**Hand-over note: lightweight assistive robot arm**

The customer fits powered wheelchairs for people with little strength in their arms. They want a lightweight six-axis robot arm with a two-finger gripper, so that a user can drink, open doors and pick things up alone. It will also stand on tables. Volume is 200 a year.

- Reach: 700 mm from shoulder axis to grip point.
- Payload: 1.3 kg all day at mid reach (350 mm), 0.8 kg briefly at full reach.
- Hand speed: 200 mm/s at mid reach.
- Mass: at most 6.5 kg, including its mount.
- No joint more than 100 mm across, because it works beside the user's face and armrest.
- Base, forearm and hand must turn on without ever being unwound. No cable may show.
- Gripper: 25 N at the fingertips, objects up to 120 mm wide, round bottles as well as flat things, shut within 1.5 s.
- If power fails, the grip must hold and the arm must not drop.
- Supply: the chair's 24 V battery, which strays from 18 to 29 V; at most 100 W at 24 V.
- Use: indoors and out, -10 to 40 °C, dripping water to IPX2.
- Mount: the bracket has a flat face 125 mm square, with four M12 holes on an 84 mm square. A carer must be able to take the arm off without tools.
- Control: CAN joystick; USB for service.

We machine, assemble, bond and test in house. Our regular suppliers do moulding, casting, sheet metal, extrusion, printing, rubber, springs, gears, coating and circuit boards.

# The design

**What the brief loads**

The shoulder decides. I allow 3.1 kg beyond it, centred 0.37 m out. At full reach that gives 3.1 × 9.81 × 0.37 + 0.8 × 9.81 × 0.70 = about 17 Nm, briefly. The link masses are estimates until parts are weighed.

**Decisions**

1. **A closed actuator in every joint.** Motors in the base with belts or tendons would lighten the arm, but they can't pass joints that turn for ever without nested shafts. Each joint therefore holds its motor, gear, sensors and drive board, and only a flat cable runs between joints.

2. **Two actuator sizes.** Axes 1 to 3 use a 74.5 mm barrel and axes 4 to 6 a 58 mm one. Large units throughout would add about 0.6 kg at the wrist, and 3 Nm at the shoulder. The widest joint is 88 mm over its band.

3. **Strain wave gears.** A planetary head with 0.25° of play would let the hand wander 700 × tan 0.25° = 3 mm from one joint alone. The large gear is 136:1, the small one 110:1.
   - Large joint: 12 Nm rated, 30 Nm peak, 36°/s. The bridge's 2.5 A gives 0.25 × 2.5 / 1.7 = 0.37 Nm at the motor, or 50 Nm before losses, so 30 Nm needs 60 % efficiency. The gear is rated at 16 Nm.
   - Small joint: 3.6 Nm rated, 7 Nm peak, 48°/s. Its gear is rated at 5 Nm.
   - A thin four-point bearing takes the bending at each output. Torque alone passes through a spoked 7075 flexure with strain gauges.

4. **Lengths and bends.** The upper arm is 290 mm, and the forearm 123.3 mm to its roll joint. Two wrist links follow, each bent by 60° with legs of 42.8 mm, then 160 mm to the grip point. Stretched out, 290 + 123.3 + 128.4 + 160 = 702 mm. Right-angled wrist links with the same legs don't fit: the next barrel would come down to 42.8 - 29 = 13.8 mm above the first seam, where the first output housing stands up to 18.2 mm. The price of the bent wrist is that its axes don't meet in one point, which makes the controller's sums harder.

5. **Shells that carry the load.** The links are hollow PA6-GF30 shells with a 2.6 mm wall, bonded in halves on aluminium rings. At 30 Nm the shallowest sections of shoulder and forearm see about 6 MPa; moist PA6-GF30 breaks at about 100 MPa. Creep and the bonded seams are to be tested. The halves part where the link is widest, so most need no side cores. Upper arm, wrist and palm halves each fit their own twin, so nine moulds make the arm's 14 halves.

6. **Joints that open from outside.** Radial screws hold each actuator in its rings: eight M4 a side on large joints, six M3 on small ones. A pin and notch clock it. A silicone band covers the screw heads and drains between them.

7. **Power through the joints.** A capsule slip ring sits on each axis, with its leads in a hollow shaft. Four 1 A ways carry 24 V and four carry ground, so an electronic fuse holds the bus to 3.8 A. The 20-way flat cables give 24 V and ground eight cores each. The controller keeps the mean current under 2.8 A, for the cables' sockets.

8. **No brakes yet.** Six brakes would cost mass and length in every joint. Instead, transistors short the motor windings whenever the bridge is off, and the arm sinks slowly. That isn't enough beside a face: axes 2 to 5 each need a brake that springs shut without power. Shoulder and wrist have only a few millimetres free behind their motors, so those links must grow to house it.

9. **A screw in each finger.** 25 N at 70 mm from the knuckle is 1.75 Nm. The small gear motor gives 0.08 Nm, so driving the knuckle directly would need another 22:1, and spur gears for it would not hold without power. An M5 × 0.8 screw does both jobs: its lead angle of 3.3° is below the friction angle of 5.7° for greased steel on brass.
   - Thrust is 2π × 0.08 × 0.32 / 0.0008 = 200 N rated, and 380 N at the current limit.
   - The nut turns a slotted crank on a lever never shorter than 10.1 mm. 200 × 10.1 / 70 = 29 N at the tip, before friction in the linkage.

10. **A fingertip that curls.** A rigid finger meets a bottle along one line. Here the crank pushes a link to the heel of a hinged tip. A spring keeps the tip straight until the near segment touches the object; then it curls by up to 40°.

11. **Grip forces closed in metal.** One 7075 mount holds the screw's bearing, guides the nut and carries the knuckle pin. The finger base is only a cover.

12. **Post and two levers.** A 32 mm post stands on a 110 mm plate with 13.5 mm holes on the 84 mm square. The arm's socket drops over it, and two M8 clamping levers, square to each other, press on flats. The controller sits on top of the socket, and the connector panel is in the back of the base. Loose on a table, arm and load would tip, with 6.66 × 9.81 × 0.055 = 3.6 Nm to hold 17. Two bought screw clamps in the box therefore hold the plate to the table's edge, by the two corners away from the levers. Their jaws, 25 mm across, sit over the holes, 13 mm in from the plate's edge. When the arm reaches out over that edge they take (17 - 3.6) / 0.013 = 1030 N between them, and 2030 N at the shoulder's 30 Nm peak; each is bought for 2 kN. They stay at the table, and aren't in the arm's mass or in the model.

**How the pieces are made**

- Link shells: injection moulded, gates trimmed in a pocket that the band hides, bonded, dressed and painted.
- Rings, housings, hubs and shafts: turned, with mating seats cut in one chucking where they must run true; then milled or drilled in jigs. Pilots that centre the gear have at least 0.01 mm of play and run true within 0.02 mm.
- Finger segments and bases: sintered PA12, 400 of each a year. Their cavities and stops would need slides in a mould.
- Crank plates and links: laser-cut 304 sheet, with holes finished in a jig.
- Bands, pads and wipers: compression moulded. Gaskets: laser-cut.
- Bought: motors, gear sets, bearings, slip rings, encoders, seals, finger motors, levers, sockets, table clamps and screws. Gear sets, slip rings and motor windings are made to order, so they set the lead time.

**Assembly and service**

1. Lay the rings in one half shell, bond on the other, dress, paint, and thread the flat cable.
2. Build the output side: shaft, gear cup and flexure, joined by screws and spring pins.
3. Join the gear housing and the output housing by the output bearing and its nut. Screw the flexure to the output housing, once the gear cup's mouth is set true within 0.02 mm from the open back.
4. Build the rotor and stator, close the actuator, then fit the boards and covers.
5. Screw the finger drives and covers to the palm. Let each motor draw its finger on, then press in the knuckle pin.
6. Clamp the base on its post. Hang a band on the link, plug in the actuator, push it home on its pin and tighten its screws. Fit the next link in the same way, and go on up to the hand.
7. Stretch each band over its screws once both rows are tight.

To change an actuator, roll the band aside, undo both rows of radial screws and unplug two flat cables.

**Check against the brief**

| Target | Verdict |
|---|---|
| Reach 700 mm | Met, 702 mm |
| 0.8 kg briefly at full reach | Met: about 17 Nm against 30 Nm peak. It exceeds the 12 Nm rating, so the controller keeps the torque's root mean square over each minute under 12 Nm, which allows 17 Nm for at most 60 × (12 / 17)² = 30 s. It does so by slowly drawing the hand in before that time is up, never by cutting the torque, which would let the arm sink; the windings' heat is to be tested |
| 1.3 kg all day at mid reach | Missed in the worst poses. The shoulder needs about 8 Nm with the upper arm upright, but about 12 Nm with it level. With the wrist folded fully sideways the forearm roll needs about 4.3 Nm against 3.6. Both joints need longer motors, which run cooler, with fewer turns so that 18 V still drives them at full speed. Their size, and whether the small gear's 5 Nm is enough, has to be worked out with the brakes and the longer wrist |
| 200 mm/s at mid reach | Met at 24 V: 0.35 m × 0.63 rad/s = 220 mm/s |
| 6.5 kg with mount | 5.86 kg by estimate, which leaves 0.64 kg for brakes, end stops, longer motors and larger links. Whether they keep within it is to be checked |
| Joints under 100 mm | Met, 88 mm |
| Endless turning, no cable showing | No cable shows. Axes 1, 4, 5 and 6 have no mechanical limit. A running count in the controller would end after 27.7 turns each way, so it starts afresh at each turn, from the absolute encoder at the output; running on past 27.7 is to be tested. Shoulder and elbow swing 130° and 145° each way |
| 25 N grip | Met by calculation 70 mm from the knuckle, 29 N at rated torque. At the far end, 86 mm out, it takes more than rated torque: 23 N rated, about 45 N at the current limit. Friction to be tested |
| 120 mm objects | Opening met, 142 mm between the pads, 70 mm out from the knuckles; the hold on a round object that wide is to be tested. Flat things can be pinched, as the pads meet at 58° of the crank's 61° swing |
| Shut in 1.5 s | Met by calculation from 18 V up: 11.9 mm at 9.6 mm/s = 1.24 s, or 1.24 × 18 / 17 = 1.31 s if a volt is lost on the way. The finger motor is wound for 720 rpm at 18 V, and the controller holds it to that speed at higher voltages; a 24 V winding would take 1.24 × 24 / 18 = 1.65 s at 18 V. To keep the grip, this winding needs a third more current, so the limit is 0.8 A instead of 0.6; to be tested |
| Grip holds without power | Met by calculation, as the screw locks itself; vibration on the chair to be tested |
| Arm must not drop | Missed, as it does sink; to be tested with brakes |
| 18 to 29 V, 100 W | Power met: 3.8 A × 24 V = 91 W. The motors need 17 V at full speed and torque, which leaves 1 V for losses on an 18 V battery: to be tested |
| IPX2, -10 to 40 °C | To be tested |
| Bracket, removal by hand | Met: the 110 mm plate lies within the 125 mm face, its four 13.5 mm holes on the 84 mm square take M12, and two hand levers free the arm. The plate stays bolted to the chair, so use on a table as well needs a second plate and post, which aren't in the model yet |
| CAN and USB | Both sockets are in the panel, with leads to the controller board; working with the chair's joystick and the service computer is to be tested |

A weak spot I accept: seven bonded links whose seams must be dressed by hand.

Still open: finger pins that bear on nylon at up to 12 MPa, where wear needs a life test before release. If the holes wear loose, they need bronze bushes.

Not accepted: shoulder and elbow have no hard stops and rely on the controller, so a fault could fold the arm on to the user. Both need metal stops at the ends of their swing. Their place has to be worked out: the seam leaves only 0.5 mm between the rings, where a stop would take 30 / 0.039 = 770 N, and axis 1 shares those parts but must turn on.

**Open points**

Not yet in the model that follows, and holding up its release: brakes, larger shoulder and wrist links to house them, end stops, longer motors, a second plate and post for use on a table.

design.py (build123d, millimetres) builds the pieces and their assembly, and ends with product, the parts list, where each made piece names the folder of its shop programs. Its other words: bodies: what moves as one, the first standing still; joins: how the copies of a body hold; joints: a tree, each at 0 in the pose drawn; stops: copies that meet at the end of a range; loops: pins that close a linkage; couples: gears, screws, belts and cables; springs: their two ends; cables: drawn only; order: each copy with the way it comes from, and how far; show: about six seconds of the product at work; stands: false if it is held, hung or bolted down; mounted: what a wall, door or bench holds; yearly: how many are made in a year; spec: the ratings, loads, sizes and flows of such a product; drives: what moves each axis; tools: tool points with their payload; tolerances: datums, sizes and fits that matter, by piece. Part 1 of 4:

FILE: design.py
"""Six-axis assistive arm, 700 mm reach, with a two-finger hand."""
import math
from dataclasses import dataclass, replace
from functools import cache

from build123d import *


# ---- Axes
BASE_H = 157  # underside of the base to the seam of axis 1
SHOULDER_H = 118.5  # seam of axis 1 to axis 2
UPPER_ARM = 290
FOREARM, FOREARM_ASIDE = 123.3, 7
WRIST_LEG, WRIST_BEND = 42.8, 60  # two legs make the chord of 74.1
GRASP = 160  # seam of axis 6 to the tool point
LEAN, ELBOW_BEND, ROLL_4, ROLL_5, ROLL_6 = 11, 88, 4.5, 47, 1
SHOULDER_SWING, ELBOW_SWING = 130, 145  # each way from straight


# ---- Joints: axis z, seam at z = 0, motor below it
@dataclass(frozen=True)
class Size:
    name: str
    d: float  # actuator seat
    shell: float  # link shell at the joint
    band: tuple  # diameter, width
    collar: float  # length of the connecting ring that the band covers
    ring_l: float
    spigot: float  # where the ring is bonded into the shell
    pegs: int  # holes in the spigot for the shell's pegs
    screw: tuple  # radial screws: thread, length
    screws: int  # in each row and bolt circle
    row: float
    pin_l: float
    body_l: float  # gear housing behind the seam
    seal: float  # bore of the seam's O-ring
    root: float  # gear housing under the output bearing
    mouth: float  # output housing's shoulder for that bearing
    bearing: tuple  # thin section, four-point contact: bore, outside, width
    nut_z: float
    neck: int  # the bearing nut's thread
    neck_bore: float
    rim_pcd: float
    gear: int  # strain wave frame size: pitch circle in tenths of an inch
    ratio: int
    spline: tuple  # circular spline: outside, width, bolt circle, screw length
    boss: tuple  # cup's boss: outside, bore, bolt circle, screw thread
    plate_t: float
    motor: tuple  # stator outside, stator bore, rotor outside, rotor bore, end winding, slots, poles
    nose: float  # motor housing's pilot
    flange_pcd: float
    spoke: tuple  # flexure: hub, inside of the rim, spoke width
    rated: float
    peak: float
    speed: float

    @property
    def r(self):
        return self.d / 2

    @property
    def pitch_d(self):
        return self.gear * 2.54

    @property
    def spline_z(self):
        return SPLINE_BACK + self.spline[1]

    @property
    def bearing_z(self):
        return self.nut_z - self.bearing[2]

    @property
    def neck_z(self):
        return self.nut_z + NUT_T + NECK_PROUD

    @property
    def out_z(self):
        return self.neck_z + TRACK_T + TRACK_GAP

    @property
    def cup_r(self):
        return 0.4905 * self.pitch_d

    @property
    def head_r(self):
        return self.neck_bore / 2 + 2.2

    @property
    def first(self):
        return 180 / self.screws


LARGE = Size("Large", d=74.5, shell=82, band=(88, 23), collar=11, ring_l=21, spigot=77.4, pegs=2, screw=(4, 10), screws=8, row=6, pin_l=5, body_l=18,
             seal=64, root=59.6, mouth=60.6, bearing=(50.8, 63.5, 6.35), nut_z=15.5, neck=50, neck_bore=44.8, rim_pcd=69,
             gear=17, ratio=136, spline=(60, 6, 54, 12), boss=(28, 11, 21, 3), plate_t=2,
             motor=(50, 35, 33.8, 26, 4, 18, 20), nose=60, flange_pcd=66.4, spoke=(28.5, 42, 4), rated=12, peak=30, speed=36)
SMALL = Size("Small", d=58, shell=64, band=(70.5, 19.5), collar=9.2, ring_l=19, spigot=60.2, pegs=4, screw=(3, 8), screws=6, row=5, pin_l=4, body_l=17,
             seal=46, root=43.4, mouth=44.8, bearing=(38.1, 47.625, 4.762), nut_z=14.1, neck=37, neck_bore=29.8, rim_pcd=52.5,
             gear=11, ratio=110, spline=(40, 5, 35, 10), boss=(19.5, 7, 14, 2.5), plate_t=1.5,
             motor=(40, 25.5, 24.7, 17, 3.6, 12, 14), nose=45, flange_pcd=50.2, spoke=(20, 41, 3), rated=3.6, peak=7, speed=48)
SEAM, LEAD_IN = 0.25, 0.3  # half the gap at the seam; chamfers
SEAT_FIT, SLIDE_FIT, PRESS = 0.08, 0.03, 0.012  # play of the actuator in its rings and of the bonded magnets; grip of bearing seats
PILOT_FIT, RING_FIT = 0.01, 0.02  # play of the pilots that centre the gear, and of bearings' outer rings
PEG_D, PEG_H, PEG_Z = 5, 0.9, 5  # each half shell's peg in the ring's spigot, so far past the collar
STEP_Z, CORD, GROOVE_W, GROOVE_D, SEAL_Z, NOSE_SEAL_Z = 2.7, 1.2, 1.6, 1, 1.1, -14.6
SEAT_SEAL_Z = 1.9  # an O-ring on each side of the seam shuts the actuator's seat, ahead of its screws and its notch
PIN_D, DOWEL_GRIP, NOTCH_W, NOTCH_D, SUNK = 2, 0.02, 2.1, 1.5, 0.3  # indexing pin, its grip and notch, depth of the screw heads
NUT_T, NUT_WALL, NUT_PITCH, RELIEF_W, RELIEF_D, THREAD_FROM, NECK_PROUD = 2.5, 3.1, 0.5, 1.5, 0.4, 0.4, 0.3
SPANNER_D, SPANNER_PINS = 1.5, 8  # for a pin socket; the large nut takes 20 N m, the small one 6
TRACK_T, TRACK_GAP, TRACK_PILOT, HEAD = 0.8, 0.5, (0.6, 1.2), (4, 7)  # output encoder's ring, its pilot's wall and length, and the read head
WIPER_H, WIPER_STEP, LIP, LIP_PRESS = 2, 0.3, 0.3, 0.1  # the lip ring between neck and cup
FLEXURE_T, SPIGOT_WALL, SPOKES, WINDOW_R, PASSAGE_R, GAUGE = 3.5, 1.8, 4, 2.2, 2.5, (4.5, 2.4, 0.2)
SPLINE_BACK, BOSS_T, CLAMP_T, CUP_PIN = -5, 2.5, 4, (2, 6)
CAM_Z, CAM_PCD, CAM_SCREWS, HUB_FRONT, HUB_BORE = (-4.6, 0.6), 13, 3, -3.1, 9
FRONT_BEARING, FRONT_BEARING_Z = (17, 23, 4), -10  # 6703
REAR_BEARING, REAR_BEARING_Z, WAVE_H = (15, 21, 4), -29.3, 0.7  # 6702
STACK_L, STACK_Z, MAGNET_OVER = 8, -20.8, 2
MOTOR_FLOOR, RECESS, MOTOR_BACK, FLANGE_T, FLANGE_SCREWS = -25.8, (33, -30.8), -33, 2.5, 4
LEAD_HOLE, LEAD_ANGLE = 5, 88
RIM_RELIEF, LAND = (6, 0.8), 17  # the back rim is milled away, wide and deep, to so many degrees from each screw: the drive board stands on three lands
WAVE_WASHER = (20.8, 18.4, 0.25)  # wherever it floats, its bore stays 0.6 clear of the rotor's magnet
# The rotor's sensor stands beside its ring, where the field in the board's plane turns with the rotor: 80 mT radial and 28 mT tangential.
ROTOR_RING, ROTOR_RING_GAP, ROTOR_SENSOR_R = (17, 13, 2.5), 0.7, 10.9  # the magnet, and its gap to the bearing
SHAFT, SHAFT_BACK = (7, 5.2), -20.5  # hollow output shaft; the slip ring's plugs, 4.2 by 1.4, pass its bore one after another
SHAFT_SEAL, SHAFT_SEAL_Z = (7, 11, 2), -18  # in the rotor hub
SLIP_RING = (8, 12.5, 0.8)  # case, flange, flange thickness
SLIP_WAYS, SLIP_PIN_R, SLIP_PIN_FIRST, SLIP_PIN_PITCH, SLIP_PIN = 12, 5.6, 70, 20, (0.4, 0.6)  # the pins in that flange: radius, degrees, a pin and its hole
DRIVER_SLOT, DRIVER_FLOAT = (2, 1.5), 0.3  # the slot across the shaft's end, wide and deep; the slip ring's tab and nose float so far each way
DRIVE_BOARD, DRIVE_PCD, DRIVE_T, DRIVE_FIRST = 43, 38, 1.2, 60
COVER_H, COVER_WALL, COVER_WELL, COVER_WINDOW = 3.8, 1, 4.8, (8.5, 17)
COVER_R = COVER_WALL / 2  # its inside corners; the outside ones have one wall more
SENSOR_BOARD, SENSOR_PCD, SENSOR_T, SENSOR_FIRST, SPACER = 53, 47.4, 1, 60, (4.5, 2)
BOARD_SCREWS, SMALL_SCREW, TINY_SCREW, CLOSE_HOLE = 3, 2.5, 2, 2.7
FLAT_SOCKET_X, FLAT_SOCKET_DEEP, PHASE_R, GAUGE_R = 13.2, 4.4, 15.5, 16.5  # on the boards: the flat cable's socket and its mouth, the holes for the leads of motor and gauges
PHASE_PLUG, GAUGE_PLUG = (-6.6, -13.4), (8, -8)  # their sockets: the motor's, and a gauge's so far beside its hole
RING_PLUGS, RING_HOLE = [(-3.5, -9), (3.5, -11), (-3.5, -17), (3.5, -19)], 6  # the slip ring's four sockets, and the hole for their plugs
BAND_PLAY, BAND_EDGE, BAND_STRETCH, CLASP = 0.4, 1.2, 0.02, (0.6, 0.4, 14)  # clasp seams: width, depth, degrees apart
BAND_DRAIN = 6  # degrees: the gaps in the band's rib

# ---- Shells: each is moulded in halves that part in the link's XZ plane; the bond line is dressed and painted over
# A row is one section across the link:
# x and z of its inner end, x and z of its outer end, half its width, its fullness (2 is an ellipse), the dip at its middle.
WALL, BOND = 2.6, 0.1
PAST = 2  # the lofts run so far past each mouth
TONGUE_W, TONGUE_H, RIB_T, RIB_H, DRAFT = 0.9, 1, 1.6, 12, 1
SHUT_OFF = 5  # degrees from the pull, where a mould's steel shuts on steel
GATE_POCKET = (10, 0.6)  # in a mouth's end face, at the crown and under the band: the gate's vestige stays clear of the ring, and the adhesive fills the rest
BASE_ROWS = [(r, z, -r, z, r, 2) for z, r in ((1, 41), (18, 41), (45, 41), (85, 40), (120, 40.8), (136, 41), (148, 41))]
SHOULDER_ROWS = [  # below the cap
    (41, 9, -41, 9, 41, 2), (41, 16, -41, 19, 41, 2), (40.8, 25, -41, 32, 41, 2), (36, 36, -41, 45, 39.5, 2),
    (20, 46, -41, 56, 37.5, 2.1), (0, 56, -41.5, 67, 36, 2.1), (-15, 66, -42, 79, 35.5, 2.2), (-20, 73, -43.5, 97, 38, 2.2),
    (-19.5, 76, -44.5, 121, 40.3, 2.1), (-18, 77.2, -41.5, 142, 40.8, 2), (-16, 77.5, -33, 155.5, 41, 2), (-13, 77.5, -22, 159.4, 41, 2), (-9, 77.5, -9, 159.5, 41, 2)]
UPPER_ARM_ROWS = [  # to the middle; the other end is its mirror image
    (41, 9, -41, 9, 41, 2), (41, 13, -41, 24, 41, 2), (41.1, 16, -37.5, 37, 41, 2), (42, 19, -24, 46, 41, 2.1), (43.5, 21, 0, 49, 40.5, 2.3),
    (47, 22, 28, 49.5, 39.3, 2.4), (56, 22.5, 52, 49, 37.5, 2.4), (80, 21.5, 80, 48.5, 35.6, 2.4), (110, 20, 110, 48.1, 34.3, 2.4), (145, 19.5, 145, 48, 33.8, 2.4)]
FOREARM_ROWS = [
    (41, 9, -41, 9, 41, 2), (41, 12.5, -41, 22, 41, 2), (41.1, 15, -37, 33.5, 41, 2), (42, 17, -24, 42, 40.8, 2), (43.5, 18, 0, 45, 39.6, 2.05),
    (47, 17.5, 28, 44, 36.4, 2.1), (55, 10, 50, 42, 34.2, 2.1), (68, -7, 67, 40.5, 32.8, 2.05), (82, -20, 82, 39.5, 32.2, 2), (96, -24.8, 96, 39.1, 32, 2),
    (106, -25, 106, 39, 32, 2), (116.1, -25, 116.1, 39, 32, 2)]
WRIST_ROWS = [  # to the mitre; the other end is its mirror image
    (32, 7.2, -32, 7.2, 32, 2), (32, 13, -32, 15, 32, 2), (32, 17.5, -31.8, 23.5, 32, 2), (32.2, 20.5, -28.6, 32, 31.3, 2),
    (32.6, 22.3, -21, 40.8, 29, 2), (33.3, 23.575, -12.7, 50.132, 27.5, 2)]
PALM_ROWS = [(w, z, -w, z, h, n, dip) for z, w, h, n, dip in (
    (7.2, 32, 32, 2, 0), (14, 32, 32, 2, 0), (23, 32.3, 32, 2, 0), (34, 35.5, 30.5, 2.05, 0), (48, 42.5, 28, 2.25, 0), (64, 50.5, 26, 2.6, 0.03),
    (78, 54.5, 25, 3, 0.09), (88, 54.5, 24.5, 3.2, 0.18), (96, 52, 23.5, 3.2, 0.28), (102, 46, 20.5, 3, 0.36), (105.8, 37, 14.5, 2.6, 0.4), (107.6, 26, 6.5, 2.2, 0.35))]
UPPER_ARM_RIBS, SHOULDER_RIB, FOREARM_RIB = (62, 103, 145, 187, 228), 48, 66

# ---- Base and table mount
PLATE, PLATE_T, PLATE_R, PLATE_HOLES, PLATE_HOLE = 110, 12, 13, 84, 13.5  # clearance for M12
PLATE_EDGE = 0.5  # chamfer round both faces
POST_D, POST_H, POST_FLAT, POST_BOLT = 32, 49, 14.5, (12, 30)
POST_FOOT, FOOT_H, FOOT_R, FOOT_RELIEF = 26, 3, 4.5, 0.3
FOOT_RING = replace(LARGE, collar=3, ring_l=15)  # the socket's seat in the shell
SOCKET_D, SOCKET_H, SOCKET_DEEP = 52, 54, 50
LEVER_Z, LEVER_ANGLES, LEVER_THREAD, LEVER_STUD, LEVER_L, LEVER_HOLE = 38, (45, 135), 8, 30, 63, 9  # square to each other, so that each swings past the other
CONTROLLER_D, CONTROLLER_FLAT, CONTROLLER_T, CONTROLLER_PCD, CONTROLLER_FIRST, STANDOFF = 68, 20, 1.6, 43, 30, (5, 6)
POWER_PLUG, JOYSTICK_PLUG, USB_PLUG, BUS_SOCKET = (8, 10), (-7, 12), (-7, -3), (-24, -6)
PANEL, PANEL_T, PANEL_Y, PANEL_Z, PANEL_R, PANEL_WINDOW = (40, 56), 2, 31, 92, 4, (35, 36)
PANEL_SCREWS, PORTS, PORT_HOLE, SWITCH_HOLE = (24, 48), (18, 19), 12.2, 15
PANEL_GASKET_T, PANEL_STOP = 1.5, (5.4, 1)  # closed-cell foam; the screws draw the panel down on four bosses, which leaves it squeezed by a third
DRAIN_D, DRAIN_R, DRAIN_GROOVE = 3, 34, 1.5  # two drains through the socket's flange, each with a groove under it to the rim

# ---- Fingers: origin on the knuckle pin, z along the finger, x toward its back
KNUCKLE, SPLAY = (32, 114.5), 30  # in the hand
NEAR_L, FINGER_W, FINGER_PLAY = 44, 22, 0.3
SCREW_X, SEAT_Z, SEAT_T, SEAT_HOLE, GASKET_T = 11, -15, 4.4, 27, 0.5  # the drive's axis and its seat on the palm
BASE_D, BASE_T, BASE_SCREW_R, BASE_SCREW_ANGLES, BASE_RECESS = 40, 4, 17, (55, 125, 235, 305), 5.1
MOUNT_FLANGE, MOUNT_L, MOTOR_PCD, SWITCH = 2, 9.5, 20, (3, 4.5)
FIN_W, LUG_R, FIN_SLOPE, FIN_TOP, FIN_R, FIN_FOOT = 8, 4.5, 50, 11.5, 20.2, (22.5, -8)  # the mount's fin: its lug holds the knuckle pin, and its back is round about that pin
GUIDE, GUIDE_PLAY, GUIDE_LEAD_IN = 9, 0.06, 0.4  # the slot in that fin: its flanks take the crank's side force off the nut
FINGER_MOTOR, MOTOR_SHAFT, MOTOR_PILOT, FINGER_BOARD_GAP, FINGER_BOARD_T = (24, 33), (3, 11), (10, 1), 2, 1  # the pilot is a rim as wide as the bearing: its bore and height
FINGER_BOARD_PCD, FINGER_BOARD_SPACER = 18, (4, FINGER_BOARD_GAP, 2.2)  # two screws hold the board to the motor's end cap
TERMINAL_R, TERMINAL_FIRST, TERMINAL_PITCH, TERMINAL = 10.2, 21, 7.2, (0.45, 0.7)  # the motor's pins: radius, degrees, a pin and its hole
FINGER_SOCKET_X, FINGER_PLUG = -3.5, (6.3, 0)  # on its board
THRUST_BEARING, END_PLAY = (5, 14, 7), 0.1  # 30/5, two rows: it takes the screw's thrust, between the motor's pilot and the mount's shoulder
LEAD_SCREW, LEAD, SCREW_COLLAR, COLLAR_HOLE, SCREW_TIP = 5, 0.8, (8, 3), 8.8, 12.8
SCREW_RELIEF, RELIEF_Z = (3.9, 1.5), -8.6  # the thread runs out in a round groove: its root and radius
DRIVE_NUT, TRUNNION, NUT_MAGNET = (10, FIN_W), (3, 2.2), (1.5, 0.5)  # the magnet is thin, so that its seat leaves a wall over the thread
FINGER_SWING, TIP_CURL = 61, 40  # the pads meet at 58 degrees; the rest takes up the play and squeezes them
OPEN_ANGLE, SLOT_OFFSET = -45, 6  # the crank's slot when open, and how far it passes the knuckle: it lies nearly square to the screw where the nut stands furthest out
BLOCK, BLOCK_PLAY, SLOT_R = 5, 0.14, 1.1  # the square slide block on each trunnion, and the corners of its slot
CRANK_T, CRANK_Y, CRANK_R, CRANK_BOSS, CRANK_PIN, HEEL_PIN = 2, 4.2, 2.7, 3.7, (15, 15.5), (5.8, 45.5)
FINGER_PIN, INSIDE_W = 4, 13
LINK_PIN, KNURL_L = 3, 3.5  # the pins at both ends of the link; the knurl at one end of the tip pin
CRANK_PIN_END, PIN_GRIP, PIN_SLIP = 2.5, 0.03, 0.05  # the crank pin's ends are pressed into the plates; the knuckle pin slips through them
LINK_W, LINK_PLAY, LINK_KNEE, LINK_BEND, LINK_SPACER = 5.4, 0.1, (9.6, 41.3), 8, (5, 3.2, 3)  # the knee takes the link round the tip's spring
KNUCKLE_R, TIP_KNUCKLE_R = 6, 7.3
TIP_GAP = 2.8  # between the tip's lugs, for link and spring
STOP_TOOTH = (5.5, 8.2, 42.2)  # on each of the tip's lugs: the radii of its root and its end, and the top of the notch behind it
STOP_BLOCK = (34, 41.5, 15.5)  # inside each cheek of the near segment: bottom, top and back
SPRING_WIRE, SPRING_D, SPRING_LEG, SPRING_Y, SPRING_COILS, SPRING_PRELOAD = 0.6, 5.2, 10, (-0.93, 0.93), 3, 20
SEAM_LINE, KEYHOLE = ((2, -7), (26, 2)), (7.2, -5.6, 3)  # between base and near segment, and the round relief at its front end
PIVOT_DOTS, DOT = ((3.5, 4), (2.5, NEAR_L - 4.5)), (1.2, 0.8)  # a dimple beside each pin, on both sides
RIM_NOTCH = (5, 1.5, 2.2)  # in the base's flange, on both sides
FLUTE, FLUTE_FOOT, FLUTE_LEAN = 5, (20.4, 12.9), 8  # up each back corner of the base, from its screw
SHROUD_TOP, RAMP, PLINTH = 2.6, (-7.4, -4), (-5, 9, 21, 3)  # the base shuts the knuckle's front: foot and top of its ramp; front, back, width and corners of the plinth under the cheeks
# z, front, back, half width, radius of the back's corners
NEAR_ROWS = [(-8, -6, 24, 11, 7), (2, -6, 23, 11, 7), (22, -6, 19.8, 11, 7), (42, -7.4, 16.6, 11, 7), (53, -7.4, 15.6, 11, 7)]
TIP_ROWS = [(36, -7.4, 16.6, 11, 7), (45, -7.4, 16, 11, 7), (56, -7, 14.5, 10.8, 6), (68, -2, 14.5, 10.3, 4), (78, 3, 15.4, 9, 3), (86, 6, 14.6, 6.3, 2.5)]
PAD_PROUD = 1.1  # the rubber stands so far in front of the segments
NEAR_PAD_EDGE = [(-2, 11.5), (2.8, 15), (5, 24), (2.8, 32.5), (-2, 36)]
NEAR_PAD_FACE = [(-9, 10.5), (-6.6, 13), (-3.4, 17), (-1.8, 24), (-3.6, 30), (-7.6, 33.3), (-10, 34.4)]
NEAR_PAD_SOLE = [(-3.8, 11.5), (-0.8, 17), (0.4, 24), (-1, 31), (-5.2, 36)]
TIP_PAD_EDGE = [(-6.8, 49.2), (-3.6, 52), (1, 55.4), (6, 60), (9.5, 68), (10.8, 78), (12.4, 87)]
TIP_PAD_FACE = [(-10, 49), (-7.6, 51.8), (-4.4, 55), (1.5, 61), (4.4, 67), (5, 74), (7, 81), (10.6, 86.5)]
PAD_TONGUE, TONGUE_R = (-4.5, 38.6, 54), TIP_KNUCKLE_R + PAD_PROUD  # the tip's pad runs on over its knuckle: its sole, from, to
PAD_FLAP, TREAD, TREADS, TONGUE_TREADS = 1.4, (0.8, 0.4), (17, 20.5, 24, 27.5), (165, 185, 205)
NAIL, NAIL_X, NAIL_Z = (9, 15, 1.5), 14.2, 77


# ---------------------------------------------------------------- Sculpted shells
UP = (Align.CENTER, Align.CENTER, Align.MIN)
DOWN = (Align.CENTER, Align.CENTER, Align.MAX)


def sin(a):
    return math.sin(math.radians(a))


def cos(a):
    return math.cos(math.radians(a))


def tan(a):
    return math.tan(math.radians(a))


def with_mirror_image(rows):
    """The rows of a link whose two ends are alike, from those up to its middle."""
    a, b = complex(*rows[-1][0:2]), complex(*rows[-1][2:4])
    across = (b - a) / abs(b - a)
    flip = lambda x, z: a + ((complex(x, z) - a) / across).conjugate() * across
    return rows + [(flip(*r[0:2]).real, flip(*r[0:2]).imag, flip(*r[2:4]).real, flip(*r[2:4]).imag, *r[4:]) for r in rows[-2::-1]]


def faired(rows, pitch=9):
    """Rows at even steps, on curves that pass through the given ones and never overshoot them."""
    rows = [(*r, 0)[:7] for r in rows]
    steps = [max(math.dist(a[0:2], b[0:2]), math.dist(a[2:4], b[2:4]), abs(a[4] - b[4])) for a, b in zip(rows, rows[1:])]
    rates = [[(v - u) / h for u, v in zip(a, b)] for a, b, h in zip(rows, rows[1:], steps)]
    slopes = [rates[0], *([2 * p * q / (p + q) if p * q > 0 else 0 for p, q in zip(a, b)] for a, b in zip(rates, rates[1:])), rates[-1]]
    out, count = [], max(round(sum(steps) / pitch), 22)
    for i in range(count + 1):
        s, k = i * sum(steps) / count, 0
        while k < len(steps) - 1 and s > steps[k]:
            s, k = s - steps[k], k + 1
        t, h = s / steps[k], steps[k]
        out.append([(1 + 2 * t) * (1 - t) ** 2 * a + t * (1 - t) ** 2 * h * p + t * t * (3 - 2 * t) * b + t * t * (t - 1) * h * q
                    for a, b, p, q in zip(rows[k], rows[k + 1], slopes[k], slopes[k + 1])])
    return out


def section_points(px, pz, qx, qz, half, n, dip, count=16):
    """One section from rim to rim on the +y side, and one point past the parting at each end."""
    points = []
    for k in range(-1, count + 2):
        c, s = cos(180 * k / count), sin(180 * k / count)
        r = (abs(c) ** n + abs(s) ** n) ** (-1 / n)
        u = r * c
        points.append(Vector((px + qx) / 2 + u * (px - qx) / 2, half * r * s * (1 - dip * math.exp(-(u / 0.42) ** 2)), (pz + qz) / 2 + u * (pz - qz) / 2))
    return points


def net(rows, depth=0.0):
    """The points of the skin, or of the surface that lies depth under it."""
    grid = [section_points(*row) for row in faired(rows)]
    if not depth:
        return grid
    out, last = [], len(grid) - 1
    for i, line in enumerate(grid):
        middle, moved = (line[1] + line[-2]) / 2, []
        for k, p in enumerate(line):
            normal = (grid[min(i + 1, last)][k] - grid[max(i - 1, 0)][k]).cross(line[min(k + 1, len(line) - 1)] - line[max(k - 1, 0)]).normalized()
            moved.append(p - normal * depth * math.copysign(1, normal.dot(p - middle)))
        if i in (0, last):  # the end sections stay flat
            square = (line[1] - line[-2]).cross(Vector(0, 1, 0)).normalized()
            level = sum((p - middle).dot(square) for p in moved) / len(moved)
            moved = [p + square * (level - (p - middle).dot(square)) for p in moved]
        out.append(moved)
    return out


def lofted(rows, depth=0.0, side=1):
    """The solid inside the skin on one side of the parting plane."""
    wires = []
    for line in net(rows, depth):
        line = [Vector(p.X, side * p.Y, p.Z) for p in line]
        wires.append(Wire([Edge.make_spline(line, parameters=list(range(len(line)))), Edge.make_line(line[-1], line[0])]))
    return Solid.make_loft(wires)


def parting(side):
    return Plane(origin=(0, 0, 0), x_dir=(1, 0, 0), z_dir=(0, side, 0))


def rim_strip(rows, rim, span, width):
    """A strip along the middle of the inner (1) or outer (-2) rim, over a span of its length."""
    sides = [[Vector(line[rim].X, 0, line[rim].Z) for line in net(rows, WALL / 2 + way * width / 2)] for way in (-1, 1)]
    a, b = (points[round(span[0] * (len(points) - 1)):round(span[1] * (len(points) - 1)) + 1] for points in sides)
    return Face(Wire([Edge.make_spline(a), Edge.make_line(a[-1], b[-1]), Edge.make_spline(b[::-1]), Edge.make_line(b[0], a[0])]))


def rib(plane, side, low):
    """A drafted rib in that plane, which stands down to low above the parting."""
    y, tall = Vector(0, side, 0), 50
    wide = RIB_T / 2 + tall * tan(DRAFT / 2)
    corners = [plane.origin + plane.z_dir * t + y * h - plane.x_dir * 70 for t, h in ((-RIB_T / 2, low), (RIB_T / 2, low), (wide, low + tall), (-wide, low + tall))]
    return Solid.extrude(Face(Wire.make_polygon(corners)), plane.x_dir * 140)


@dataclass(frozen=True)
class Half:
    """What a half shell and its mould are made of."""
    outside: Part
    inside: Part  # the room, with the ring seats
    tongues: tuple
    side: int
    mouths: list
    gate: Plane  # on the floor of the gate's pocket, at the bore


def end_face(place, size, side):
    """Where a half shell ends at a ring: x toward its crown, z into the link."""
    return Plane(origin=(place * Pos(0, 0, size.collar)).position, x_dir=(0, side, 0), z_dir=Plane(place).z_dir)


def half_shell(rows, mouths, side, tongues=(), grooves=(), ribs=(), seats=(), gate_mouth=0):
    """mouths: (place, size) of each connecting ring, z into the link."""
    gate = Plane(end_face(*mouths[gate_mouth], side).location * Pos(mouths[gate_mouth][1].spigot / 2 + BOND, 0, GATE_POCKET[1]))
    with BuildPart() as outside:
        add(lofted(rows, 0, side))
        split(bisect_by=parting(side))
        for place, size in mouths:
            with Locations(place * Pos(0, 0, size.collar)):
                Cylinder(size.shell / 2 + 1.5, 2 * PAST, align=DOWN, mode=Mode.SUBTRACT)
        with Locations(gate):
            Box(3 * WALL, GATE_POCKET[0], PAST, align=DOWN, mode=Mode.SUBTRACT)
        for place in seats:
            split(bisect_by=Plane(place), keep=Keep.BOTTOM)
    with BuildPart() as inside:
        add(lofted(rows, WALL, side))
        for place in seats:
            split(bisect_by=Plane(place * Pos(0, 0, -SEAT_T) * Rot(-math.copysign(DRAFT, place.position.X), 0, 0)), keep=Keep.BOTTOM)
        for plane, low in ribs:
            add(rib(plane, side, low), mode=Mode.SUBTRACT)
        for place, size in mouths:
            with Locations(place * Rot(0, 0, -90 * side)):
                Cylinder(size.spigot / 2 + BOND, size.ring_l + 0.3, align=UP)
            with Locations(Plane(origin=(place * Pos(0, 0, size.collar + PEG_Z)).position + Vector(0, side * (size.spigot / 2 - PEG_H), 0), z_dir=(0, side, 0))):
                Cone(PEG_D / 2 - 0.1, PEG_D / 2, 2 * PEG_H, align=UP, mode=Mode.SUBTRACT)  # the peg that clocks and locks the ring
        for rim, span in grooves:
            extrude(rim_strip(rows, rim, span, TONGUE_W + 2 * BOND), TONGUE_H + 2 * BOND, dir=(0, side, 0), both=True)
    raised = tuple(extrude(rim_strip(rows, rim, (a, b), TONGUE_W), TONGUE_H, dir=(0, -side, 0)) for rim, (a, b) in tongues)
    return Half(outside.part, inside.part, raised, side, mouths, gate)


def shell_from(half):
    with BuildPart() as shell:
        add(half.outside)
        add(half.inside, mode=Mode.SUBTRACT)
        for tongue in half.tongues:
            add(tongue)
    return shell.part


TO_AXIS_2 = Pos(0, 0, SHOULDER_H) * Rot(0, 90, 0)
TO_AXIS_3 = Pos(UPPER_ARM, 0, 0) * Rot(180, 0, 0)
TO_AXIS_4 = Pos(FOREARM, 0, FOREARM_ASIDE) * Rot(0, 90, 0)
TO_NEXT_WRIST_AXIS = Pos(0, 0, WRIST_LEG) * Rot(0, WRIST_BEND, 0) * Pos(0, 0, WRIST_LEG)
FLIP = Rot(180, 0, 0)
INNER_RIM, OUTER_RIM = 1, -2


def handed(side, strips):
    """The tongue is on the +y half, the groove in the other; the groove runs one section further."""
    return dict(tongues=strips) if side > 0 else dict(grooves=[(rim, (a - 0.04, b + 0.04)) for rim, (a, b) in strips])


@cache
def shoulder_half(side):
    ribs = [(Plane(origin=(0, 0, SHOULDER_RIB), x_dir=(1, 0, 0), z_dir=(0, 0, 1)), 2 * RIB_H)]
    return half_shell(SHOULDER_ROWS, [(Location(), LARGE), (TO_AXIS_2 * FLIP, LARGE)], side, ribs=ribs, **handed(side, [(INNER_RIM, (0.16, 0.38)), (OUTER_RIM, (0.16, 0.84))]))


@cache
def upper_arm_half():
    ribs = [(Plane(origin=(x, 0, 0), x_dir=(0, 0, 1), z_dir=(1, 0, 0)), RIB_H) for x in UPPER_ARM_RIBS]
    return half_shell(with_mirror_image(UPPER_ARM_ROWS), [(Location(), LARGE), (Pos(UPPER_ARM, 0, 0), LARGE)], 1, ribs=ribs,
                      tongues=[(INNER_RIM, (0.29, 0.46)), (OUTER_RIM, (0.08, 0.46))], grooves=[(INNER_RIM, (0.52, 0.73)), (OUTER_RIM, (0.52, 0.94))])


@cache
def forearm_half(side):
    ribs = [(Plane(origin=(FOREARM_RIB, 0, 0), x_dir=(0, 0, 1), z_dir=(1, 0, 0)), 2 * RIB_H)]
    return half_shell(FOREARM_ROWS, [(Location(), LARGE), (TO_AXIS_4 * FLIP, SMALL)], side, ribs=ribs, gate_mouth=1, **handed(side, [(INNER_RIM, (0.6, 0.86)), (OUTER_RIM, (0.16, 0.86))]))


@cache
def wrist_half():
    return half_shell(with_mirror_image(WRIST_ROWS), [(Location(), SMALL), (TO_NEXT_WRIST_AXIS * FLIP, SMALL)], 1, tongues=[(OUTER_RIM, (0.23, 0.41))], grooves=[(OUTER_RIM, (0.55, 0.82))])


TO_KNUCKLES = [Rot(0, 0, turn) * Pos(KNUCKLE[0], 0, KNUCKLE[1]) * Rot(0, SPLAY, 0) for turn in (0, 180)]
TO_SEATS = [knuckle * Pos(SCREW_X, 0, SEAT_Z) for knuckle in TO_KNUCKLES]
BASE_SCREWS = [Pos(BASE_SCREW_R * cos(a), BASE_SCREW_R * sin(a), 0) for a in BASE_SCREW_ANGLES]
ON_PANEL = Plane(origin=(0, PANEL_Y, PANEL_Z), x_dir=(-1, 0, 0), z_dir=(0, 1, 0))


@cache
def palm_half():
    half = half_shell(PALM_ROWS, [(Location(), SMALL)], 1, tongues=[(INNER_RIM, (0.14, 0.52))], grooves=[(OUTER_RIM, (0.09, 0.57))], seats=TO_SEATS)
    with BuildPart() as inside:
        add(half.inside)
        with Locations(*(seat * Rot(0, 0, -90) for seat in TO_SEATS)):
            Cylinder(SEAT_HOLE / 2, 2 * SEAT_T + 2)
    return replace(half, inside=inside.part)


def drafted_block(plane, size, radius, height):
    """A rounded block that widens by the draft as it rises from its plane."""
    with BuildPart() as block:
        with BuildSketch(plane):
            RectangleRounded(*size, radius)
        extrude(amount=height, taper=-DRAFT)
    return block.part


@cache
def base_half(side):
    strips = [(INNER_RIM, (0.16, 0.84)), (OUTER_RIM, (0.16, 0.84))]
    half = half_shell(BASE_ROWS, [(Location(), FOOT_RING), (Pos(0, 0, BASE_H) * FLIP, LARGE)], side, gate_mouth=1, **handed(-side, strips))
    if side < 0:
        return half
    with BuildPart() as outside:  # the back half has the panel's recess
        add(half.outside)
        add(drafted_block(ON_PANEL, [v + 0.6 for v in PANEL], PANEL_R, 15), mode=Mode.SUBTRACT)
        add(drafted_block(ON_PANEL.offset(-WALL - 1), PANEL_WINDOW, 3, WALL + 2), mode=Mode.SUBTRACT)
        with Locations(ON_PANEL), GridLocations(*PANEL_SCREWS, 2, 2):
            Cone(PANEL_STOP[0] / 2 + 0.05, PANEL_STOP[0] / 2, PANEL_STOP[1], align=UP)
            Cone(1.15, 1.3, 16, mode=Mode.SUBTRACT)
    with BuildPart() as inside:
        add(half.inside)
        add(drafted_block(ON_PANEL.offset(-WALL), [v + 2 * WALL for v in PANEL], PANEL_R + WALL, 15), mode=Mode.SUBTRACT)
        with Locations(ON_PANEL), GridLocations(*PANEL_SCREWS, 2, 2):
            Cone(2.9, 3.05, 7, align=DOWN, mode=Mode.SUBTRACT)
    return replace(half, outside=outside.part, inside=inside.part)


def make_base_shell_front():
    return shell_from(base_half(-1))


def lever_places(r):
    """Where the levers' axes are so far from the post's; each has z pointing outward."""
    return [Rot(0, 0, angle) * Pos(r, 0, LEVER_Z) * Rot(0, 90, 0) for angle in LEVER_ANGLES]


def make_base_shell_back():
    with BuildPart() as shell:
        add(shell_from(base_half(1)))
        with Locations(*lever_places(LARGE.shell / 2)):
            Cylinder(LEVER_HOLE / 2, 4 * WALL, mode=Mode.SUBTRACT)
    return shell.part


def make_shoulder_shell_left():
    return shell_from(shoulder_half(1))


def make_shoulder_shell_right():
    return shell_from(shoulder_half(-1))


def make_upper_arm_shell():
    return shell_from(upper_arm_half())


def make_forearm_shell_lower():
    return shell_from(forearm_half(1))


def make_forearm_shell_upper():
    return shell_from(forearm_half(-1))


def make_wrist_shell():
    return shell_from(wrist_half())


def make_palm_shell():
    with BuildPart() as palm:
        add(shell_from(palm_half()))
        with Locations(*(seat * screw for seat in TO_SEATS for screw in BASE_SCREWS)):
            add(drilled(INSERT[0], INSERT[1] + 1.5), mode=Mode.SUBTRACT)
    return palm.part


# ---------------------------------------------------------------- Turned profiles, holes and standard parts
PITCH = {2: 0.4, 2.5: 0.45, 3: 0.5, 4: 0.7, 5: 0.8, 8: 1.25, 12: 1.75}
TAP_DRILL = {2: 1.6, 2.5: 2.05, 3: 2.5, 4: 3.3, 5: 4.2, 8: 6.8, 12: 10.2}
CLEARANCE = {2: 2.4, 2.5: 2.9, 3: 3.4, 4: 4.5, 12: 13.5}
KEY = {"ISO4762": {2: 1.5, 2.5: 2, 3: 2.5}, "ISO7380": {2.5: 1.5, 3: 2}, "ISO10642": {2: 1.3, 2.5: 1.5, 3: 2, 4: 2.5, 12: 8}}
SCREW_HEAD = {"ISO4762": {2: (3.8, 2), 2.5: (4.5, 2.5), 3: (5.5, 3)}, "ISO7380": {2.5: (4.7, 1.4), 3: (5.7, 1.65)}}
SUNK_HEAD = 2.24  # ISO 10642 head, in thread diameters
INSERT = (3.5, 4)  # brass heat-set insert M2.5: its hole and length. The knurl, 3.9 across, melts into the wall and isn't drawn


def chamfered(profile):
    """The corners (radius, z) of a turned profile; a third number is the chamfer at that corner."""
    corners = []
    for k, (r, z, *chamfer_size) in enumerate(profile):
        if not chamfer_size:
            corners.append((r, z))
            continue
        for other in (profile[k - 1], profile[(k + 1) % len(profile)]):
            part = chamfer_size[0] / math.dist((r, z), other[:2])
            corners.append((r + (other[0] - r) * part, z + (other[1] - z) * part))
    return corners


def section_of(profile):
    with BuildSketch(Plane.XZ) as sketch:
        with BuildLine():
            Polyline(*chamfered(profile), close=True)
        make_face()
    return sketch.sketch


def turned(profile):
    with BuildPart() as part:
        revolve(section_of(profile), Axis.Z)
    return part.part


def sleeve(outside, bore, z0, z1, edge=0):
    edge = (edge,) if edge else ()
    return turned([(bore / 2, z0, *edge), (outside / 2, z0, *edge), (outside / 2, z1, *edge), (bore / 2, z1, *edge)])


def tap_depths(thread, reach):
    """Depth of the full thread and of the drilled hole, for a screw that reaches so far in."""
    tapped_to = round(reach + 1.5 * PITCH[thread] + 0.05, 1)
    return tapped_to, round(tapped_to + 1.5 * PITCH[thread] + 0.1, 1)


@cache
def drilled(d, depth):
    """A blind hole from z = 0 down, with the drill's point."""
    return turned([(0, 0), (d / 2, 0), (d / 2, -depth), (0, -depth - d / 2 / tan(59))])


@cache
def tapped(thread, reach):
    (tapped_to, drilled_to), core = tap_depths(thread, reach), TAP_DRILL[thread] / 2
    return turned([(0, 0), (thread / 2, 0), (thread / 2, -tapped_to), (core, -tapped_to), (core, -drilled_to), (0, -drilled_to - core / tan(59))])


@cache
def countersunk(thread, depth, sunk=0):
    head, hole = SUNK_HEAD * thread / 2 + sunk, CLEARANCE[thread] / 2
    return turned([(0, 0.1), (head + 0.1, 0.1), (hole, hole - head), (hole, -depth), (0, -depth)])


def bolt_circle(pcd, count, first=0, z=0):
    return [Rot(0, 0, first + 360 * k / count) * Pos(pcd / 2, 0, z) for k in range(count)]


def radial_row(s, r, z):
    """The places of a row of radial screws; each has z pointing outward."""
    return [place * Rot(0, 90, 0) for place in bolt_circle(2 * r, s.screws, s.first, z)]


@cache
def make_screw(standard, thread, length):
    r, tip = thread / 2, 0.12 * thread
    if standard == "ISO10642":
        head = SUNK_HEAD * r
        profile, top, socket = [(0, -length), (r, -length, tip), (r, r - head), (head, 0), (0, 0)], 0, 0.44 * thread
    else:
        (d, top), cap = SCREW_HEAD[standard][thread], standard == "ISO4762"
        crown = [(d / 2, top, 0.2)] if cap else [(d / 2, 0.2 * top), (0.42 * d, 0.62 * top), (0.25 * d, top)]
        profile, socket = [(0, -length), (r, -length, tip), (r, 0), (d / 2, 0), *crown, (0, top)], 0.55 * top
    with BuildPart() as screw:
        revolve(section_of(profile), Axis.Z)
        with BuildSketch(Plane.XY.offset(top)):
            RegularPolygon(KEY[standard][thread] / 2, 6, major_radius=False)
        extrude(amount=-socket, mode=Mode.SUBTRACT)
    return screw.part


@cache
def make_dowel(d, length):
    return turned([(0, 0), (d / 2, 0, 0.1 * d), (d / 2, length, 0.1 * d), (0, length)])


@cache
def make_spring_pin(d, length):
    """As it sits, squeezed to its hole; it is 0.3 larger when free."""
    with BuildPart() as pin:
        revolve(section_of([(0.3 * d, 0), (d / 2, 0, 0.1 * d), (d / 2, length, 0.1 * d), (0.3 * d, length)]), Axis.Z)
        Box(d, 0.1 * d, length, align=(Align.MIN, Align.CENTER, Align.MIN), mode=Mode.SUBTRACT)
    return pin.part


@cache
def make_o_ring(bore):
    with BuildPart() as ring:
        Torus((bore + CORD) / 2, CORD / 2)
    return ring.part


@cache
def make_bearing_ring(size, inner):
    """A sealed ball bearing; the outer ring carries the seals, and the row of balls as a ridge that runs in the inner ring's groove"""
    bore, outside, width = size
    ring = (outside - bore) / 6
    race = lambda r: [(r, width / 2 - ring / 2), (r - ring / 3, width / 2), (r, width / 2 + ring / 2)]
    land, seal = bore / 2 + ring, outside / 2 - ring
    if inner:
        return turned([(bore / 2, 0, 0.15), (land, 0), *race(land), (land, width), (bore / 2, width, 0.15)])
    lip = land + 0.03
    return turned([(lip, 0.3), (seal, 0.3), (seal, 0), (outside / 2, 0, 0.15), (outside / 2, width, 0.15), (seal, width), (seal, width - 0.3), (lip, width - 0.3), *race(lip)[::-1]])


# ---------------------------------------------------------------- Connecting ring and band
def connecting_ring_profile(s):
    return [(s.r, SEAM, 0.4), (s.shell / 2, SEAM, LEAD_IN), (s.shell / 2, s.collar), (s.spigot / 2, s.collar), (s.spigot / 2, s.ring_l, LEAD_IN), (s.r, s.ring_l)]


def peg_holes(s):
    """The small rings go into their shells square to the parting as well, and have a second pair."""
    return [place * Rot(0, 90, 0) for place in bolt_circle(s.spigot, s.pegs, 90, s.collar + PEG_Z)]


@cache
def make_connecting_ring(s):
    wall = s.shell / 2 - s.r
    with BuildPart() as ring:
        revolve(section_of(connecting_ring_profile(s)), Axis.Z)
        with Locations(*radial_row(s, s.shell / 2, s.row)):
            add(countersunk(s.screw[0], wall + 1, SUNK), mode=Mode.SUBTRACT)
        with Locations(Pos(s.shell / 2, 0, s.row) * Rot(0, 90, 0)):
            Cylinder((PIN_D - DOWEL_GRIP) / 2, wall + 1, align=DOWN, mode=Mode.SUBTRACT)  # the pin is pressed in
        with Locations(*peg_holes(s)):
            Cylinder(PEG_D / 2 + BOND, wall, align=DOWN, mode=Mode.SUBTRACT)
    return ring.part


@cache
def make_band(s):
    """Grips the ring on the motor side, with a pin in each screw head, and runs clear of the other. Water that gets behind it drains between the screws."""
    (d, w), grip, rib = s.band, s.shell / 2, s.shell / 2 * (1 - BAND_STRETCH)
    with BuildPart() as band:
        with BuildSketch(Plane.XZ) as section:
            Polygon((grip + BAND_PLAY, -w / 2), (d / 2, -w / 2), (d / 2, w / 2), (grip + BAND_PLAY, w / 2), align=None)
            fillet(section.vertices().group_by(Axis.X)[-1], BAND_EDGE)
        revolve(axis=Axis.Z)
        with PolarLocations(0, s.screws, BAND_DRAIN / 2):
            add(revolve(section_of([(grip + 2 * BAND_PLAY, -0.2), (rib, -1.6), (rib, 1.3 - s.collar), (grip + 2 * BAND_PLAY, -0.1 - s.collar)]), Axis.Z, 360 / s.screws - BAND_DRAIN, mode=Mode.PRIVATE))
        with Locations(*radial_row(s, grip + 0.5, -s.row)):
            Cylinder(KEY["ISO10642"][s.screw[0]] / 2 - 0.05, 2, align=DOWN)
        with PolarLocations(d / 2, 2, 0, 2 * CLASP[2]):
            Box(2 * CLASP[1], CLASP[0], w, mode=Mode.SUBTRACT)
    return band.part


# ---------------------------------------------------------------- Actuator
def notch(s, way, end):
    """The groove in which the ring's pin runs, from the screw row to that end."""
    with BuildPart() as groove:
        with BuildSketch(Plane.YZ.offset(s.r - NOTCH_D)):
            with Locations((0, way * (s.row + end + NOTCH_W) / 2)):
                SlotCenterToCenter(end + NOTCH_W - s.row, NOTCH_W, rotation=90)
        extrude(amount=2 * NOTCH_D)
    return groove.part


def seat_groove(s, z):
    """The corners of the groove for a seat's O-ring."""
    outside, floor = s.r - SEAT_FIT / 2, s.r - GROOVE_D
    return [(outside, z - GROOVE_W / 2), (floor, z - GROOVE_W / 2), (floor, z + GROOVE_W / 2), (outside, z + GROOVE_W / 2)]


def gear_housing_profile(s):
    outside, step, neck, top = s.r - SEAT_FIT / 2, s.seal / 2 + GROOVE_D - 0.15, s.neck / 2, s.neck_z
    journal, shoulder, relief, spline = s.bearing[0] / 2, s.bearing[0] / 2 + 1.5, s.nut_z + THREAD_FROM - RELIEF_W, s.spline[0] / 2
    pilot = [(spline, -8, LEAD_IN), (s.nose / 2, -8)] if s.nose > s.spline[0] else []
    return [(s.nose / 2, -s.body_l, 0.6), (outside, -s.body_l, 0.5), *seat_groove(s, -SEAT_SEAL_Z), (outside, -SEAM, LEAD_IN), (step, -SEAM),
            (step, SEAL_Z - GROOVE_W / 2), (s.seal / 2, SEAL_Z - GROOVE_W / 2), (s.seal / 2, SEAL_Z + GROOVE_W / 2), (step, SEAL_Z + GROOVE_W / 2),
            (step, STEP_Z, 0.2), (s.root / 2, STEP_Z), (s.root / 2, s.bearing_z - 0.7, LEAD_IN), (shoulder, s.bearing_z - 0.7), (shoulder, s.bearing_z), (journal, s.bearing_z),
            (journal, relief, 0.2), (neck - RELIEF_D, relief), (neck - RELIEF_D, relief + RELIEF_W), (neck, relief + RELIEF_W), (neck, top, 0.4),
            (s.neck_bore / 2, top, LEAD_IN), (s.neck_bore / 2, wiper_z(s)), (s.neck_bore / 2 - WIPER_STEP, wiper_z(s)), (s.neck_bore / 2 - WIPER_STEP, s.spline_z), (spline, s.spline_z), *pilot]


def wiper_z(s):
    return s.neck_z - TRACK_PILOT[1] - WIPER_H


@cache
def make_cup_wiper(s):
    """Keeps the gear's grease from the encoder and the gauges. Its lip runs near the cup's closed end, which stays round."""
    z, seat, lip = wiper_z(s), s.neck_bore / 2, s.cup_r - LIP_PRESS
    return turned([(lip, z), (seat, z), (seat, z + WIPER_H), (seat - TRACK_PILOT[0], z + WIPER_H), (lip, z + LIP)])


def spline_reach(s):
    return s.spline[3] - s.spline[1] - s.plate_t


FLANGE_SCREW_L, RIM_SCREW_L, CUP_SCREW_L, CAM_SCREW_L, COVER_SCREW_L, SENSOR_SCREW_L = 6, 8, 10, 8, 6, 6
COVER_FLOOR = 1


@cache
def make_gear_housing(s):
    with BuildPart() as housing:
        revolve(section_of(gear_housing_profile(s)), Axis.Z)
        with Locations(*(place * FLIP for place in bolt_circle(s.spline[2], s.screws, 0, s.spline_z))):
            add(tapped(SMALL_SCREW, spline_reach(s)), mode=Mode.SUBTRACT)
        with Locations(*(place * FLIP for place in bolt_circle(s.flange_pcd, FLANGE_SCREWS, 45, -s.body_l))):
            add(tapped(SMALL_SCREW, FLANGE_SCREW_L - FLANGE_T), mode=Mode.SUBTRACT)
        with Locations(*radial_row(s, s.r, -s.row)):
            Cylinder(s.screw[0] / 2, s.r - s.spline[0] / 2 + 0.5, align=DOWN, mode=Mode.SUBTRACT)
        add(notch(s, -1, s.body_l), mode=Mode.SUBTRACT)
    return housing.part


def output_housing_profile(s):
    outside, seal, seat = s.r - SEAT_FIT / 2, s.seal / 2 + GROOVE_D, (s.bearing[1] + RING_FIT) / 2
    return [(seal, SEAM, LEAD_IN), (outside, SEAM, LEAD_IN), *seat_groove(s, SEAT_SEAL_Z), (outside, s.out_z, 0.4), (seat, s.out_z, LEAD_IN), (seat, s.bearing_z),
            (s.mouth / 2, s.bearing_z), (s.mouth / 2, STEP_Z + 0.3), (seal, STEP_Z + 0.3)]


@cache
def make_output_housing(s):
    with BuildPart() as housing:
        revolve(section_of(output_housing_profile(s)), Axis.Z)
        with Locations(*bolt_circle(s.rim_pcd, s.screws, s.first, s.out_z)):
            add(tapped(SMALL_SCREW, RIM_SCREW_L - FLEXURE_T), mode=Mode.SUBTRACT)
        with Locations(*radial_row(s, s.r, s.row)):
            Cylinder(s.screw[0] / 2, s.r - s.mouth / 2 + 0.5, align=DOWN, mode=Mode.SUBTRACT)
        add(notch(s, 1, s.out_z), mode=Mode.SUBTRACT)
    return housing.part


def nut_d(s):
    return s.neck + 2 * NUT_WALL


def bearing_nut_profile(s):
    return [(s.neck / 2, s.nut_z), (nut_d(s) / 2, s.nut_z, 0.4), (nut_d(s) / 2, s.nut_z + NUT_T, 0.2), (s.neck / 2, s.nut_z + NUT_T, LEAD_IN)]


def spanner_holes(s):
    return bolt_circle(s.neck + NUT_WALL, SPANNER_PINS, 0, s.nut_z + NUT_T)


@cache
def make_bearing_nut(s):
    with BuildPart() as nut:
        revolve(section_of(bearing_nut_profile(s)), Axis.Z)
        with Locations(*spanner_holes(s)):
            Hole(SPANNER_D / 2)
    return nut.part


def flexure_profile(s):
    spigot, top = (s.bearing[1] + RING_FIT - PILOT_FIT) / 2, s.out_z + FLEXURE_T
    return [(spigot - SPIGOT_WALL, s.nut_z, 0.2), (spigot, s.nut_z, LEAD_IN), (spigot, s.out_z), (s.r - 0.2, s.out_z), (s.r - 0.2, top, 0.2),
            (s.boss[1] / 2, top), (s.boss[1] / 2, s.out_z, LEAD_IN), (spigot - SPIGOT_WALL, s.out_z)]


@cache
def flexure_windows(s):
    """The gaps between the spokes, and on the large size a window for the read head."""
    hub, rim, spoke = s.spoke
    with BuildSketch() as windows:
        Circle(rim / 2)
        Circle(hub / 2, mode=Mode.SUBTRACT)
        with PolarLocations(rim / 4, SPOKES, 45):
            Rectangle(rim, spoke, mode=Mode.SUBTRACT)
        fillet(windows.vertices(), WINDOW_R)
        if s.head_r > rim / 2:
            with Locations((s.head_r + 0.4, 0)):
                RectangleRounded(HEAD[0] + 2, HEAD[1] + 3, WINDOW_R)
    return windows.sketch


def pin_passage(s):
    """Centre and radius of the bite in the flexure's rim that the ring's pin passes."""
    return s.r - NOTCH_D + PASSAGE_R, PASSAGE_R


def cup_pins(s, z):
    """Spring pins between the cup's screws carry the torque into the flexure, 1.4 kN each; they give to the holes' scatter, and the screws' heads keep them in."""
    return bolt_circle(s.boss[2], s.screws // 2, s.first, z)

@cache
def make_torque_flexure(s):
    with BuildPart() as flexure:
        revolve(section_of(flexure_profile(s)), Axis.Z)
        with BuildSketch(Plane.XY.offset(s.out_z)):
            add(flexure_windows(s))
            with Locations((pin_passage(s)[0], 0)):
                Circle(pin_passage(s)[1])
        extrude(amount=FLEXURE_T, mode=Mode.SUBTRACT)
        for pcd, count, first, d in ((s.rim_pcd, s.screws, s.first, CLOSE_HOLE), (s.boss[2], s.screws, 0, CLEARANCE[s.boss[3]])):
            with Locations(*bolt_circle(pcd, count, first, s.out_z)):
                Cylinder(d / 2, FLEXURE_T, align=UP, mode=Mode.SUBTRACT)
        with Locations(*bolt_circle(SENSOR_PCD, BOARD_SCREWS, SENSOR_FIRST, s.out_z + FLEXURE_T)):
            add(tapped(SMALL_SCREW, FLEXURE_T + 0.2), mode=Mode.SUBTRACT)
        with Locations(*cup_pins(s, s.out_z)):
            Cylinder(CUP_PIN[0] / 2, FLEXURE_T, align=UP, mode=Mode.SUBTRACT)
    return flexure.part


def hollow_shaft_profile(s):
    face, tube, bore = s.out_z - BOSS_T, SHAFT[0] / 2, SHAFT[1] / 2
    nose = (s.boss[1] - PILOT_FIT) / 2
    return [(bore, SHAFT_BACK), (tube, SHAFT_BACK, LEAD_IN), (tube, face - CLAMP_T), (s.boss[0] / 2, face - CLAMP_T, LEAD_IN), (s.boss[0] / 2, face, LEAD_IN),
            (nose, face), (nose, s.out_z + FLEXURE_T - 0.5, LEAD_IN), (bore, s.out_z + FLEXURE_T - 0.5)]


@cache
def make_hollow_shaft(s):
    """Its flange clamps the cup to the flexure; its bore takes the slip ring's leads, and the slot in its end turns the slip ring."""
    with BuildPart() as shaft:
        revolve(section_of(hollow_shaft_profile(s)), Axis.Z)
        with Locations(*bolt_circle(s.boss[2], s.screws, 0, s.out_z - BOSS_T)):
            Cylinder(s.boss[3] / 2, CLAMP_T, align=DOWN, mode=Mode.SUBTRACT)
        with Locations((0, 0, SHAFT_BACK)):
            Box(2 * SHAFT[0], *DRIVER_SLOT, align=UP, mode=Mode.SUBTRACT)
    return shaft.part


def bearing_plate_profile(s):
    seat, rim, back = (FRONT_BEARING[1] + RING_FIT) / 2, (s.spline[0] - PILOT_FIT) / 2, SPLINE_BACK - s.plate_t
    return [(seat, FRONT_BEARING_Z, LEAD_IN), (seat + 1.7, FRONT_BEARING_Z, LEAD_IN), (seat + 1.7, back), (rim, back), (rim, SPLINE_BACK, LEAD_IN),
            (seat - 0.9, SPLINE_BACK), (seat - 0.9, FRONT_BEARING_Z + FRONT_BEARING[2]), (seat, FRONT_BEARING_Z + FRONT_BEARING[2])]


@cache
def make_bearing_plate(s):
    with BuildPart() as plate:
        revolve(section_of(bearing_plate_profile(s)), Axis.Z)
        with Locations(*bolt_circle(s.spline[2], s.screws)):
            Hole(CLEARANCE[SMALL_SCREW] / 2, 10)
    return plate.part


MAGNET_Z = (STACK_Z - MAGNET_OVER, STACK_Z + STACK_L + MAGNET_OVER)
ROTOR_RING_Z = REAR_BEARING_Z - ROTOR_RING_GAP - ROTOR_RING[2]
HUB_BACK = ROTOR_RING_Z + 0.5


def rotor_hub_profile(s):
    front, rear, seat, shoulder = (FRONT_BEARING[0] + PRESS) / 2, (REAR_BEARING[0] + PRESS) / 2, (s.motor[3] - SLIDE_FIT) / 2, REAR_BEARING_Z + REAR_BEARING[2]
    tail = (ROTOR_RING[1] - SLIDE_FIT) / 2
    if s is LARGE:  # the rotor goes on from the front, against a collar
        middle = [(rear + 1, shoulder), (rear + 1, MAGNET_Z[0] - 1), (seat + 1.2, MAGNET_Z[0] - 1), (seat + 1.2, MAGNET_Z[0]), (seat, MAGNET_Z[0]), (seat, MAGNET_Z[1], LEAD_IN)]
    else:
        middle = [(seat, shoulder, LEAD_IN), (seat, MAGNET_Z[1])]
    ring_seat, seal_seat = ROTOR_RING_Z + ROTOR_RING[2], SHAFT_SEAL_Z + SHAFT_SEAL[2]
    return [(HUB_BORE / 2, seal_seat), (SHAFT_SEAL[1] / 2, seal_seat), (SHAFT_SEAL[1] / 2, HUB_BACK, LEAD_IN),
            (tail, HUB_BACK, LEAD_IN), (tail, ring_seat), (rear, ring_seat, LEAD_IN), (rear, shoulder), *middle,
            (front + 1, MAGNET_Z[1]), (front + 1, FRONT_BEARING_Z), (front, FRONT_BEARING_Z), (front, HUB_FRONT, LEAD_IN), (HUB_BORE / 2, HUB_FRONT)]


CAM_REACH = CAM_SCREW_L - (CAM_Z[1] - HUB_FRONT)


@cache
def make_rotor_hub(s):
    with BuildPart() as hub:
        revolve(section_of(rotor_hub_profile(s)), Axis.Z)
        with Locations(*bolt_circle(CAM_PCD, CAM_SCREWS, 0, HUB_FRONT)):
            add(tapped(TINY_SCREW, CAM_REACH), mode=Mode.SUBTRACT)
    return hub.part


def motor_housing_profile(s):
    stator, nose, seat, front = s.motor[0] / 2 + 0.025, (s.nose - PILOT_FIT) / 2, (REAR_BEARING[1] + RING_FIT) / 2, STACK_Z + STACK_L + 0.5
    flange, body, rim, groove = s.r - NOTCH_D - 0.1, s.motor[0] / 2 + 2.2, DRIVE_BOARD / 2, s.nose / 2 - GROOVE_D
    step = [(rim, MOTOR_FLOOR - 2.5), (body, MOTOR_FLOOR - 2.5, 0.5)]
    return [(RECESS[0] / 2, MOTOR_BACK), (rim, MOTOR_BACK, LEAD_IN), *step, (body, -s.body_l - FLANGE_T), (flange, -s.body_l - FLANGE_T, LEAD_IN), (flange, -s.body_l), (nose, -s.body_l),
            (nose, NOSE_SEAL_Z - GROOVE_W / 2), (groove, NOSE_SEAL_Z - GROOVE_W / 2), (groove, NOSE_SEAL_Z + GROOVE_W / 2), (nose, NOSE_SEAL_Z + GROOVE_W / 2),
            (nose, front, 0.4), (stator, front, 0.4), (stator, STACK_Z), (stator - 0.8, STACK_Z), (stator - 0.8, MOTOR_FLOOR), (seat, MOTOR_FLOOR, LEAD_IN),
            (seat, REAR_BEARING_Z - WAVE_H), (seat - 1.1, REAR_BEARING_Z - WAVE_H), (seat - 1.1, RECESS[1]), (RECESS[0] / 2, RECESS[1])]


def lead_r(s):
    return min(s.motor[0] / 2 - 4.5, 17.5)


COVER_REACH = COVER_SCREW_L - COVER_FLOOR - DRIVE_T


RIM_RELIEFS = [(DRIVE_FIRST + 360 * k / BOARD_SCREWS + LAND, 360 / BOARD_SCREWS - 2 * LAND) for k in range(BOARD_SCREWS)]  # from, and through so many degrees
